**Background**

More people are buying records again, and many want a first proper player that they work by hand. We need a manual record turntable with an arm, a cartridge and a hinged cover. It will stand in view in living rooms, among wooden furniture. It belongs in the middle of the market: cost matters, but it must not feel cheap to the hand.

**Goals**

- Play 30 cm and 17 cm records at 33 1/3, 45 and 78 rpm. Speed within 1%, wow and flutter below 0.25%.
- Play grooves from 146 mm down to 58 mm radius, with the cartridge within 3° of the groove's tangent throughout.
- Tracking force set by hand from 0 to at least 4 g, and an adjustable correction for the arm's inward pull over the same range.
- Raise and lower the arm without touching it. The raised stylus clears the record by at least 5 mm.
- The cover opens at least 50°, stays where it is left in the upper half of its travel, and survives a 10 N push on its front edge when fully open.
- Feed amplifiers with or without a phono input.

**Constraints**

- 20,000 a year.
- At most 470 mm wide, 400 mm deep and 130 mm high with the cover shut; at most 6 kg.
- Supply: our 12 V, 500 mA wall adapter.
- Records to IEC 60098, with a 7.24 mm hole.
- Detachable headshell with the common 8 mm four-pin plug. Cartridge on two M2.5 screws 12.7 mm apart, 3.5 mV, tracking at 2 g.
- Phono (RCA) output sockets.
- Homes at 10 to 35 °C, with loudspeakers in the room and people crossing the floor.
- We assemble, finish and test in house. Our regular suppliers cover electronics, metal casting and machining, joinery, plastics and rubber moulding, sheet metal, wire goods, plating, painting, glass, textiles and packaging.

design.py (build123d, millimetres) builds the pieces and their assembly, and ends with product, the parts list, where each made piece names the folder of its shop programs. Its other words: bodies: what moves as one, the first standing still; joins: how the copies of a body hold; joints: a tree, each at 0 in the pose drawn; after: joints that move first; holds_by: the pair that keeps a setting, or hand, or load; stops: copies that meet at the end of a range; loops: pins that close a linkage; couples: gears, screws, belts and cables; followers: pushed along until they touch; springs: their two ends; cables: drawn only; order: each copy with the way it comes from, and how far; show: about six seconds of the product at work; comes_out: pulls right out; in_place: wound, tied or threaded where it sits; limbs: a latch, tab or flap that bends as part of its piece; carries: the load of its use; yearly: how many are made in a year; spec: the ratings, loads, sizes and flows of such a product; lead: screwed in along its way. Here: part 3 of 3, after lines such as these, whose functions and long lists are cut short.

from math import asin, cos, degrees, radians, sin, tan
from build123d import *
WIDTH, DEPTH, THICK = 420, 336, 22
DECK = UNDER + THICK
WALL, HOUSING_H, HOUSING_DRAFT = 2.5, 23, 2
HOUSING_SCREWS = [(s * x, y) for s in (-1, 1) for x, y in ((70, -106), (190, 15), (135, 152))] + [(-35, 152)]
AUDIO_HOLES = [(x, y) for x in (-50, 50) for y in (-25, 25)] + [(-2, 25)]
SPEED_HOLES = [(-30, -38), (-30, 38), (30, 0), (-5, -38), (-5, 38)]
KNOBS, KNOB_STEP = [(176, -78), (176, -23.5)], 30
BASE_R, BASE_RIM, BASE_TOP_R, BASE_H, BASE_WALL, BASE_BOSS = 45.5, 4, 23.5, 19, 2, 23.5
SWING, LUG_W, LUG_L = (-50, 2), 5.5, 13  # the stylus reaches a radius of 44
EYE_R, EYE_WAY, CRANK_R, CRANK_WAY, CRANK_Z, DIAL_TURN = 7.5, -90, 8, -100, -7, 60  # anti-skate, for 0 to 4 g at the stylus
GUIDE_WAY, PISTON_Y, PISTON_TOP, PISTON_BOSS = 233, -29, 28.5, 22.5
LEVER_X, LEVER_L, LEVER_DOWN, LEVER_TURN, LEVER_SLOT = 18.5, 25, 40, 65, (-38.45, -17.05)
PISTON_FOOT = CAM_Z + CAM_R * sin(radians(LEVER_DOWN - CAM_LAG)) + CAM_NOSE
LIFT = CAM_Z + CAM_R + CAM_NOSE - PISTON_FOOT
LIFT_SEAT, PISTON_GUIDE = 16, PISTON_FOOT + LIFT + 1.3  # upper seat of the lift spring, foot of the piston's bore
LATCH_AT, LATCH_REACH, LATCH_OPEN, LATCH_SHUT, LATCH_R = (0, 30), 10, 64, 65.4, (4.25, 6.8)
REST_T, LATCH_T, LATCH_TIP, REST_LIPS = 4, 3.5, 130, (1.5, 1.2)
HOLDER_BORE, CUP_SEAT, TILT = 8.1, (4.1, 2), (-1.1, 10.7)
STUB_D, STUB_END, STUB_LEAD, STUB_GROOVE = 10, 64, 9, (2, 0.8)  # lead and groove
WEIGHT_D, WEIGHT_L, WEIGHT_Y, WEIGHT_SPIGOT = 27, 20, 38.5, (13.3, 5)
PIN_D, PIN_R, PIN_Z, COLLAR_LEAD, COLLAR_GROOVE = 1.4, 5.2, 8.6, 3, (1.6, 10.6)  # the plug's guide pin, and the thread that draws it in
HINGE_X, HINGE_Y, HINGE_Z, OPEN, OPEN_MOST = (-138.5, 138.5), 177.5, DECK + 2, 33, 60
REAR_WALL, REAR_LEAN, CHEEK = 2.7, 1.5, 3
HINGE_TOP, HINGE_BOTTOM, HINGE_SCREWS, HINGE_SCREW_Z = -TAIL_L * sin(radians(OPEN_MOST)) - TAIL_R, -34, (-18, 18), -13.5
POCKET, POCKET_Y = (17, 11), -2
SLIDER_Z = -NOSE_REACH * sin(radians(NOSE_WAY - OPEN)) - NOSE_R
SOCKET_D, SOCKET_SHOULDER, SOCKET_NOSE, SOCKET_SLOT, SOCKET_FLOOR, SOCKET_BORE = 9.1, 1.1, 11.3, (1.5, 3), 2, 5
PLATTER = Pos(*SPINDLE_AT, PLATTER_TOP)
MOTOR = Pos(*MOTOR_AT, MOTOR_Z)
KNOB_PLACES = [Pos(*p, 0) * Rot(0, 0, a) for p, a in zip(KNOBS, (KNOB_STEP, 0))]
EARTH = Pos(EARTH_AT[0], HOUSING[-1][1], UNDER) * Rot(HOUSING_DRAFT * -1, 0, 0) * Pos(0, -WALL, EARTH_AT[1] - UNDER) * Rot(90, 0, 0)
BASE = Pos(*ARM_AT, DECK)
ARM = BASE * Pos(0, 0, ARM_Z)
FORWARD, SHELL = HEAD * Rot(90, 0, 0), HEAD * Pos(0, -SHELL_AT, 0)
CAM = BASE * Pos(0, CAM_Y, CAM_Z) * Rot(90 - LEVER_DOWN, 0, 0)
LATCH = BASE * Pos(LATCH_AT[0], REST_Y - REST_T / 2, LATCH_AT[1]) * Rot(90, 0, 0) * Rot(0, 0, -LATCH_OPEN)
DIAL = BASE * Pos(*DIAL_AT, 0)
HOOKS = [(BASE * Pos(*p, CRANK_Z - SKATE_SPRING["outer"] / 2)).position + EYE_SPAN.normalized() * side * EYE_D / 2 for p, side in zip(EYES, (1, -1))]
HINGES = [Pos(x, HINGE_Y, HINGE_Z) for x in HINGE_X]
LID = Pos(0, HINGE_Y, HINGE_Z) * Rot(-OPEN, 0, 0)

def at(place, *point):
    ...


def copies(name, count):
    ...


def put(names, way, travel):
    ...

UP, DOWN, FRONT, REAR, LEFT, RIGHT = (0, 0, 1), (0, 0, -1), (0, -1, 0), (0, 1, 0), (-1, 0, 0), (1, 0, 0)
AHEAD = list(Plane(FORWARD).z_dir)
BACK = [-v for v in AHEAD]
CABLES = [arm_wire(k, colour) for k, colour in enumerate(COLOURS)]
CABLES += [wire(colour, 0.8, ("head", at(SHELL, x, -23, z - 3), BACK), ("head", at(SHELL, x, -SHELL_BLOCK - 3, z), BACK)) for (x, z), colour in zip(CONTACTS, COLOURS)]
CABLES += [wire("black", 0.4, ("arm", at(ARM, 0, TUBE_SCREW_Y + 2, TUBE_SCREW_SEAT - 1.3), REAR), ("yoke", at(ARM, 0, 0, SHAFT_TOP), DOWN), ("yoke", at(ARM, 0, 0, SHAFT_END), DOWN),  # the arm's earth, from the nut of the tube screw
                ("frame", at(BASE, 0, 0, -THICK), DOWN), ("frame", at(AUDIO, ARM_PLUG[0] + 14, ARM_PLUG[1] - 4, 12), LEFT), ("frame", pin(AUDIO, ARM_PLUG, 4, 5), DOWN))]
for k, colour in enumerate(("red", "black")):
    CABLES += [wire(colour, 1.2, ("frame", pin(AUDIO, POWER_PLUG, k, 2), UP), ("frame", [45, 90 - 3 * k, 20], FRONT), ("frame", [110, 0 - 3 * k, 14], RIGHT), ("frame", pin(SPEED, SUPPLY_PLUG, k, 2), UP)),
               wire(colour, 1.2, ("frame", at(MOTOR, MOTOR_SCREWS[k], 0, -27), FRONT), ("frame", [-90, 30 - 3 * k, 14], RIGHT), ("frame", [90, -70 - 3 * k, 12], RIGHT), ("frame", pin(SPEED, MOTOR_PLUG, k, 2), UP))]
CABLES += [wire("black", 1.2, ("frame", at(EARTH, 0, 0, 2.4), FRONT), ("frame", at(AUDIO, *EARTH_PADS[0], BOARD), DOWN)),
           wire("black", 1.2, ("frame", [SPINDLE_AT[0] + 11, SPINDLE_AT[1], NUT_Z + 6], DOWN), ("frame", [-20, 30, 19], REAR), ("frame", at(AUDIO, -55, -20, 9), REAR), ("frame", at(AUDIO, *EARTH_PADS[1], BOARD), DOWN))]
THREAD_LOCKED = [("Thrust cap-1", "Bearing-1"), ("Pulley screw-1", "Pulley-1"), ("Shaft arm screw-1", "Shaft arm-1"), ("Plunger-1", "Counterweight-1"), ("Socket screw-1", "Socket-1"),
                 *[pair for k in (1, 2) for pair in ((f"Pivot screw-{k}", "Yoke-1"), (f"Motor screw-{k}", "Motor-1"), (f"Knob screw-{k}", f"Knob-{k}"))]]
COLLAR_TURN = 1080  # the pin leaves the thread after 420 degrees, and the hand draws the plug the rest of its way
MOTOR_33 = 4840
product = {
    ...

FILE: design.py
    "bodies": {
        "frame": ["Plinth-1"],
        "platter": ["Platter-1", "Mat-1", "Spindle-1", "Thrust ball-1", "Spindle clip-1"],
        "rotor": ["Motor shaft-1", "Pulley-1", "Pulley screw-1"],
        "start knob": ["Knob-1", "Knob screw-1", "Start switch shaft-1"],
        "speed knob": ["Knob-2", "Knob screw-2", "Speed switch shaft-1"],
        "yoke": ["Yoke-1", "Arm shaft-1", "Shaft arm-1", "Shaft arm screw-1", *copies("Inner ring", 2), *copies("Pivot screw", 2)],
        "arm": ["Holder-1", "Tube-1", "Tube screw-1", "Tube nut-1", "Stub-1", "Socket-1", "Socket screw-1", "Contact insert-1", *copies("Pivot cup", 2)],
        "collar": ["Collar-1"],
        "head": ["Headshell-1", "Plug-1", "Plug screw-1", "Cartridge-1", "Stylus-1", *copies("Cartridge screw", 2), *copies("Cartridge nut", 2)],
        "weight": ["Counterweight-1", "Scale friction ring-1", "Plunger-1"],
        "scale": ["Scale ring-1"],
        "lever": ["Lift cam-1", "Lift lever-1"],
        "bar": ["Lift spring-1", "Lift piston-1", "Lift bar-1", "Lift pad-1", "Lift bar screw-1", "Guide pin-1"],
        "latch": ["Latch-1"],
        "dial": ["Skate dial-1", "Skate crank-1", "Crank screw-1"],
        "cover": ["Cover-1", *copies("Hinge leaf", 2), *copies("Bumper", 2)],
        "slider 1": ["Hinge slider-1"],
        "slider 2": ["Hinge slider-2"],
    },

    "joins": [
        *[[f"Foot-{k}", f"{other}-{k}", "glue"] for k in (1, 2, 3, 4) for other in ("Isolator", "Sole")],
        *[[name, "Plinth-1", "glue"] for name in ("Top veneer-1", "Front band-1", "Rear band-1", *copies("Side band", 2))],
        ["Phono socket-1", "Audio board-1", "solder"],
        *[[name, "Speed board-1", "solder"] for name in ("Start switch-1", "Speed switch-1")],
        *[[name, "Top veneer-1", "glue"] for name in copies("Bezel", 2)],
        ["Platter-1", "Spindle-1", "rests"], ["Mat-1", "Platter-1", "rests"], ["Thrust ball-1", "Spindle-1", "press"], ["Arm shaft-1", "Yoke-1", "press"],
        *[[name, "Arm base-1", "glue"] for name in (*copies("Outer ring", 2), "Guide bush-1", "Arm rest-1")],
        *[[name, "Holder-1", "glue"] for name in (*copies("Pivot cup", 2), "Tube-1", "Stub-1")],
        ["Socket-1", "Tube-1", "glue"],  # slow epoxy in the tube's bare bore, clear of the collar; the screw holds the levelled headshell while it cures
        ["Contact insert-1", "Socket-1", "glue"],
        ["Stylus-1", "Cartridge-1", "press"],  # it plugs in and pulls out by hand, as sold
        ["Lift lever-1", "Lift cam-1", "glue"], ["Lift pad-1", "Lift bar-1", "glue"], ["Guide pin-1", "Lift bar-1", "press"], ["Latch rivet-1", "Arm rest-1", "stake"],
        *[join for k in (1, 2) for join in ([f"Hinge pin-{k}", f"Hinge body-{k}", "press"], ["Cover-1", f"Hinge leaf-{k}", "rests"], ["Cover-1", f"Bumper-{k}", "glue"])],
        *[[*pair, "glue"] for pair in THREAD_LOCKED],  # thread lock, which a key undoes; in the thrust cap it also seals the oil in
    ],

    "joints": [
        {"name": "motor", "type": "hinge", "on": "frame", "moves": "rotor", "at": at(MOTOR, 0, 0, 0), "axis": DOWN},
        {"name": "platter", "type": "hinge", "on": "frame", "moves": "platter", "at": at(PLATTER, 0, 0, 0), "axis": DOWN},
        {"name": "start", "type": "hinge", "on": "frame", "moves": "start knob", "at": [*KNOBS[0], DECK], "axis": DOWN, "range": [0, 2 * KNOB_STEP], "holds_by": ["Start switch-1", "Start switch shaft-1"]},
        {"name": "speed", "type": "hinge", "on": "frame", "moves": "speed knob", "at": [*KNOBS[1], DECK], "axis": DOWN, "range": [-KNOB_STEP, KNOB_STEP], "holds_by": ["Speed switch-1", "Speed switch shaft-1"]},
        {"name": "cue", "type": "hinge", "on": "frame", "moves": "lever", "at": at(CAM, 0, 0, 0), "axis": LEFT, "range": [0, LEVER_TURN]},
        {"name": "lift", "type": "slide", "on": "frame", "moves": "bar", "at": at(BASE, 0, PISTON_Y, BASE_H), "axis": UP, "range": [0, LIFT]},
        # the hand swings the raised arm; once the stylus is down, the groove leads it
        {"name": "swing", "type": "hinge", "on": "frame", "moves": "yoke", "at": at(ARM, 0, 0, 0), "axis": UP, "range": SWING, "after": {"cue": LEVER_TURN}, "holds_by": "hand"},
        {"name": "tilt", "type": "hinge", "on": "yoke", "moves": "arm", "at": at(ARM, 0, 0, 0), "axis": LEFT, "range": TILT},
        {"name": "headshell", "type": "slide", "on": "arm", "moves": "head", "at": at(FORWARD, 0, 0, 0), "axis": AHEAD, "range": [0, COLLAR_LEAD * COLLAR_TURN / 360], "comes_out": True},
        {"name": "collar", "type": "screw", "on": "head", "moves": "collar", "at": at(FORWARD, 0, 0, 0), "axis": BACK, "pitch": COLLAR_LEAD, "range": [0, COLLAR_TURN], "comes_out": True, "holds_by": ["Collar-1", "Plug-1"]},
        {"name": "tracking force", "type": "screw", "on": "arm", "moves": "weight", "at": at(ARM, 0, WEIGHT_Y, 0), "axis": REAR, "pitch": STUB_LEAD, "range": [-540, 740], "comes_out": True, "holds_by": ["Plunger-1", "Stub-1"]},
        {"name": "zero", "type": "hinge", "on": "weight", "moves": "scale", "at": at(ARM, 0, WEIGHT_Y, 0), "axis": REAR, "holds_by": ["Scale friction ring-1", "Scale ring-1"]},
        {"name": "latch", "type": "hinge", "on": "frame", "moves": "latch", "at": at(LATCH, 0, 0, 0), "axis": FRONT, "range": [0, LATCH_SHUT], "holds_by": ["Latch washer-1", "Latch-1"]},
        {"name": "anti-skate", "type": "hinge", "on": "frame", "moves": "dial", "at": at(DIAL, 0, 0, 0), "axis": UP, "range": [-DIAL_TURN, DIAL_TURN], "holds_by": ["Friction washer-1", "Skate crank-1"]},
        {"name": "cover", "type": "hinge", "on": "frame", "moves": "cover", "at": [0, HINGE_Y, HINGE_Z], "axis": LEFT, "range": [-OPEN, OPEN_MOST - OPEN], "holds_by": ["Hinge slider-1", "Hinge leaf-1"]},
        *[{"name": f"slider {k + 1}", "type": "slide", "on": "frame", "moves": f"slider {k + 1}", "at": at(p, 0, POCKET_Y, SLIDER_Z), "axis": UP, "range": [-2.5, 3.1]} for k, p in enumerate(HINGES)],
    ],
    "stops": [
        *[{"joint": "cue", "at": a, "between": ["Lift lever-1", "Arm base-1"]} for a in (0, LEVER_TURN)],
        *[{"joint": "swing", "at": a, "between": ["Shaft arm-1", "Arm base-1"]} for a in SWING],
        {"joint": "tilt", "at": TILT[1], "between": ["Holder-1", "Yoke-1"]},
        *[{"joint": "anti-skate", "at": a, "between": ["Skate dial-1", "Arm base-1"]} for a in (-DIAL_TURN, DIAL_TURN)],
        {"joint": "latch", "at": 0, "between": ["Latch-1", "Arm rest-1"]},
        {"joint": "latch", "at": LATCH_SHUT, "between": ["Latch-1", "Tube-1"]},
        {"joint": "cover", "at": -OPEN, "between": ["Bumper-1", "Top veneer-1"]},
        {"joint": "cover", "at": OPEN_MOST - OPEN, "between": ["Hinge leaf-1", "Hinge body-1"]},
    ],
    "loops": [{"between": ["arm", "collar"], "at": at(FORWARD, 0, 0, SOCKET_SHOULDER), "axis": AHEAD}],  # the collar is captive on the socket
    "couples": [{"follows": "platter", "drive": "motor", "between": ["Platter-1", "Pulley-1"], "belt": "Belt-1"}],
    "limbs": [{"name": "hook", "of": "Latch-1", "box": [[-9, LATCH_REACH, -1], [9, 25, 5]], "at": at(LATCH, sum(LATCH_R) / 2, LATCH_REACH, LATCH_T / 2), "axis": REAR, "range": [0, 5]}],
    "followers": [
        {"joint": "lift", "between": ["Lift piston-1", "Lift cam-1"], "toward": -1},
        {"joint": "tilt", "between": ["Tube-1", "Lift pad-1", "Lift bar-1", "Arm rest-1"], "toward": -1},
        {"joint": "hook", "between": ["hook", "Tube-1"], "toward": -1},
        *[{"joint": f"slider {k}", "between": [f"Hinge slider-{k}", f"Hinge leaf-{k}"], "toward": 1} for k in (1, 2)],
    ],
    "springs": [
        {"copy": "Lift spring-1", "from": ["frame", at(BASE, 0, PISTON_Y, LIFT_SEAT)], "to": ["bar", at(BASE, 0, PISTON_Y, PISTON_FOOT + 1)]},
        {"copy": "Skate spring-1", "from": ["yoke", list(HOOKS[0])], "to": ["dial", list(HOOKS[1])]},
        *[{"copy": f"Hinge spring-{k + 1}", "from": ["frame", at(p, 0, POCKET_Y, HINGE_BOTTOM + 2)], "to": [f"slider {k + 1}", at(p, 0, POCKET_Y, SLIDER_Z - WALL)]} for k, p in enumerate(HINGES)],
    ],
    "cables": CABLES,
    "order": [
        put("Plinth-1", UP, 30), put("Side band-1", RIGHT, 10), put("Side band-2", LEFT, 10), put("Front band-1", FRONT, 10), put("Rear band-1", REAR, 10), put("Top veneer-1", UP, 10),
        put("Bearing-1", UP, 40), put("Bearing washer-1", DOWN, 30), put("Bearing nut-1", DOWN, 30),
        {"group": "spindle", "steps": [put("Spindle-1", UP, 80), put("Thrust ball-1", DOWN, 10)]},
        put("@spindle", UP, 60), put("Spindle clip-1", FRONT, 20),
        {"group": "cap", "steps": [put("Thrust cap-1", UP, 20), put("Thrust disc-1", UP, 20)]},
        put("@cap", DOWN, 20),
        {"group": "motor", "steps": [put(["Motor-1", "Motor shaft-1"], UP, 40), put("Motor plate-1", UP, 25), put(copies("Motor screw", 2), UP, 10), put("Pulley-1", UP, 20), put("Pulley screw-1", RIGHT, 6),
                                     put(copies("Grommet", 3), UP, 10), put(copies("Grommet sleeve", 3), UP, 10)]},
        put(copies("Grommet washer", 3), UP, 10), put("@motor", UP, 45), put(copies("Grommet screw", 3), UP, 25),
        {"group": "rest", "steps": [put("Arm rest-1", UP, 20), put("Latch-1", FRONT, 10), put("Latch washer-1", FRONT, 10), put("Latch rivet-1", FRONT, 10)]},
        {"group": "bar", "steps": [put("Lift bar-1", UP, 20), put("Guide pin-1", DOWN, 10), put("Lift pad-1", UP, 10)]},
        {"group": "holder", "steps": [put("Holder-1", UP, 20), put("Pivot cup-1", LEFT, 5), put("Pivot cup-2", RIGHT, 5)]},
        {"group": "shell", "steps": [put("Headshell-1", UP, 10), put("Plug-1", BACK, 15), put("Plug screw-1", DOWN, 8)]},
        {"group": "socket", "steps": [put("Socket-1", UP, 10), put("Contact insert-1", AHEAD, 15), put("@shell", AHEAD, 15), {**put("Collar-1", BACK, 20), "lead": COLLAR_LEAD, "at": at(FORWARD, 0, 0, 0)}]},
        {"group": "gimbal", "steps": [put("Yoke-1", UP, 20), put("Arm shaft-1", DOWN, 15), put("@holder", REAR, 40), put("Pivot screw-1", LEFT, 12), put("Pivot screw-2", RIGHT, 12),
                                      put("Stub-1", REAR, 15), put("Tube-1", FRONT, 20), put("Tube screw-1", DOWN, 8), put("Tube nut-1", DOWN, 8), put("@socket", AHEAD, 10), put("Socket screw-1", DOWN, 8)]},
        {"group": "tonearm", "steps": [
            put("Arm base-1", UP, 30), put(["Outer ring-1", "Inner ring-1"], DOWN, 15), put(["Outer ring-2", "Inner ring-2"], UP, 15), put("Guide bush-1", UP, 10),
            put("Lift spring-1", DOWN, 25), put("Lift piston-1", DOWN, 35), put("Lift cam-1", DOWN, 20), put("Lift plate-1", DOWN, 10), put(copies("Lift plate screw", 2), DOWN, 15),
            put("Lift lever-1", Plane(CAM).z_dir, 30), put("@bar", UP, 20), put("Lift bar screw-1", RIGHT, 8), put("@rest", UP, 20),
            put("Skate dial-1", UP, 30), put("Friction washer-1", DOWN, 10), put("Skate crank-1", DOWN, 10), put("Crank screw-1", DOWN, 15),
            put("@gimbal", UP, 45), put("Shaft arm-1", DOWN, 15), put("Shaft arm screw-1", REAR, 15), put("Skate spring-1", DOWN, 10)]},
        put("@tonearm", UP, 30), put(copies("Base screw", 3), DOWN, 30),
        put(copies("Bezel", 2), UP, 10),
        {"group": "controls", "steps": [put("Speed board-1", UP, 10), put(["Start switch-1", "Start switch shaft-1"], UP, 10), put(["Speed switch-1", "Speed switch shaft-1"], UP, 10),
                                        put(copies("Knob", 2), UP, 15), *[put(f"Knob screw-{k + 1}", Plane(p).y_dir, 12) for k, p in enumerate(KNOB_PLACES)]]},
        put("@controls", DOWN, 45), put(copies("Speed board screw", len(SPEED_HOLES)), DOWN, 20),
        {"group": "audio", "steps": [put("Audio board-1", UP, 10), put("Phono socket-1", UP, 10)]},
        {"group": "bottom", "steps": [put("Bottom housing-1", UP, 30), put("Earth nut-1", -Plane(EARTH).z_dir, 20), put("Earth screw-1", Plane(EARTH).z_dir, 20), put("Earth thumb nut-1", -Plane(EARTH).z_dir, 20),
                                      {"put": ["@audio"], "path": [[0, -15, 0], [0, 0, 30]]}, put("Phono screw-1", REAR, 15), put(copies("Audio board screw", len(AUDIO_HOLES)), UP, 20)]},
        put("@bottom", DOWN, 30), put(copies("Housing screw", len(HOUSING_SCREWS)), DOWN, 40),
        put(copies("Isolator", 4), DOWN, 20), put(copies("Foot sleeve", 4), DOWN, 25), put(copies("Foot screw", 4), DOWN, 40), put(copies("Foot", 4), DOWN, 20), put(copies("Sole", 4), DOWN, 10),
        put("Platter-1", UP, 30),
        {"put": ["Belt-1"], "in_place": "wound"},  # it comes round the drum, and is pulled over the pulley through a window
        put("Mat-1", UP, 25),
        {"group": "weight", "steps": [put("Counterweight-1", UP, 10), put("Scale friction ring-1", FRONT, 10), put("Scale ring-1", FRONT, 10)]},
        put("@weight", REAR, 40), put("Plunger-1", DOWN, 12),
        put("Cartridge-1", DOWN, 15), put(copies("Cartridge screw", 2), UP, 12), put(copies("Cartridge nut", 2), DOWN, 15), put("Stylus-1", DOWN, 10),
        *[step for k in (1, 2) for step in (
            {"group": f"hinge {k}", "steps": [put(f"Hinge body-{k}", UP, 10), put(f"Hinge spring-{k}", UP, 35), put(f"Hinge slider-{k}", UP, 25), put(f"Hinge leaf-{k}", UP, 20), put(f"Hinge pin-{k}", LEFT, 35)]},
            put(f"@hinge {k}", REAR, 20))],
        put(copies("Hinge screw", 4), REAR, 25),
        {"group": "cover", "steps": [put("Cover-1", UP, 10), put(copies("Bumper", 2), -Plane(LID).z_dir, 15)]},
        put("@cover", Plane(LID * Rot(REAR_LEAN, 0, 0)).z_dir, 40),
    ],
    "show": [
        {"move": {"cover": OPEN_MOST - OPEN}, "seconds": 0.8},
        {"move": {"speed": -KNOB_STEP, "start": 2 * KNOB_STEP}, "seconds": 0.4},
        {"move": {"cue": LEVER_TURN, "motor": MOTOR_33}, "seconds": 1, "steady": True},
        {"move": {"swing": -22, "motor": 2 * MOTOR_33}, "seconds": 1, "steady": True},
        {"move": {"cue": 0, "motor": 3 * MOTOR_33}, "seconds": 1, "steady": True},
        {"move": {"swing": -46, "motor": 5 * MOTOR_33}, "seconds": 2, "steady": True},
    ],
    "carries": [{"on": ["Mat-1"], "newtons": 2}],
    "spec": {"size": [WIDTH, None, None], "grams": 4900, "volts": 12, "watts": 1.5},
}
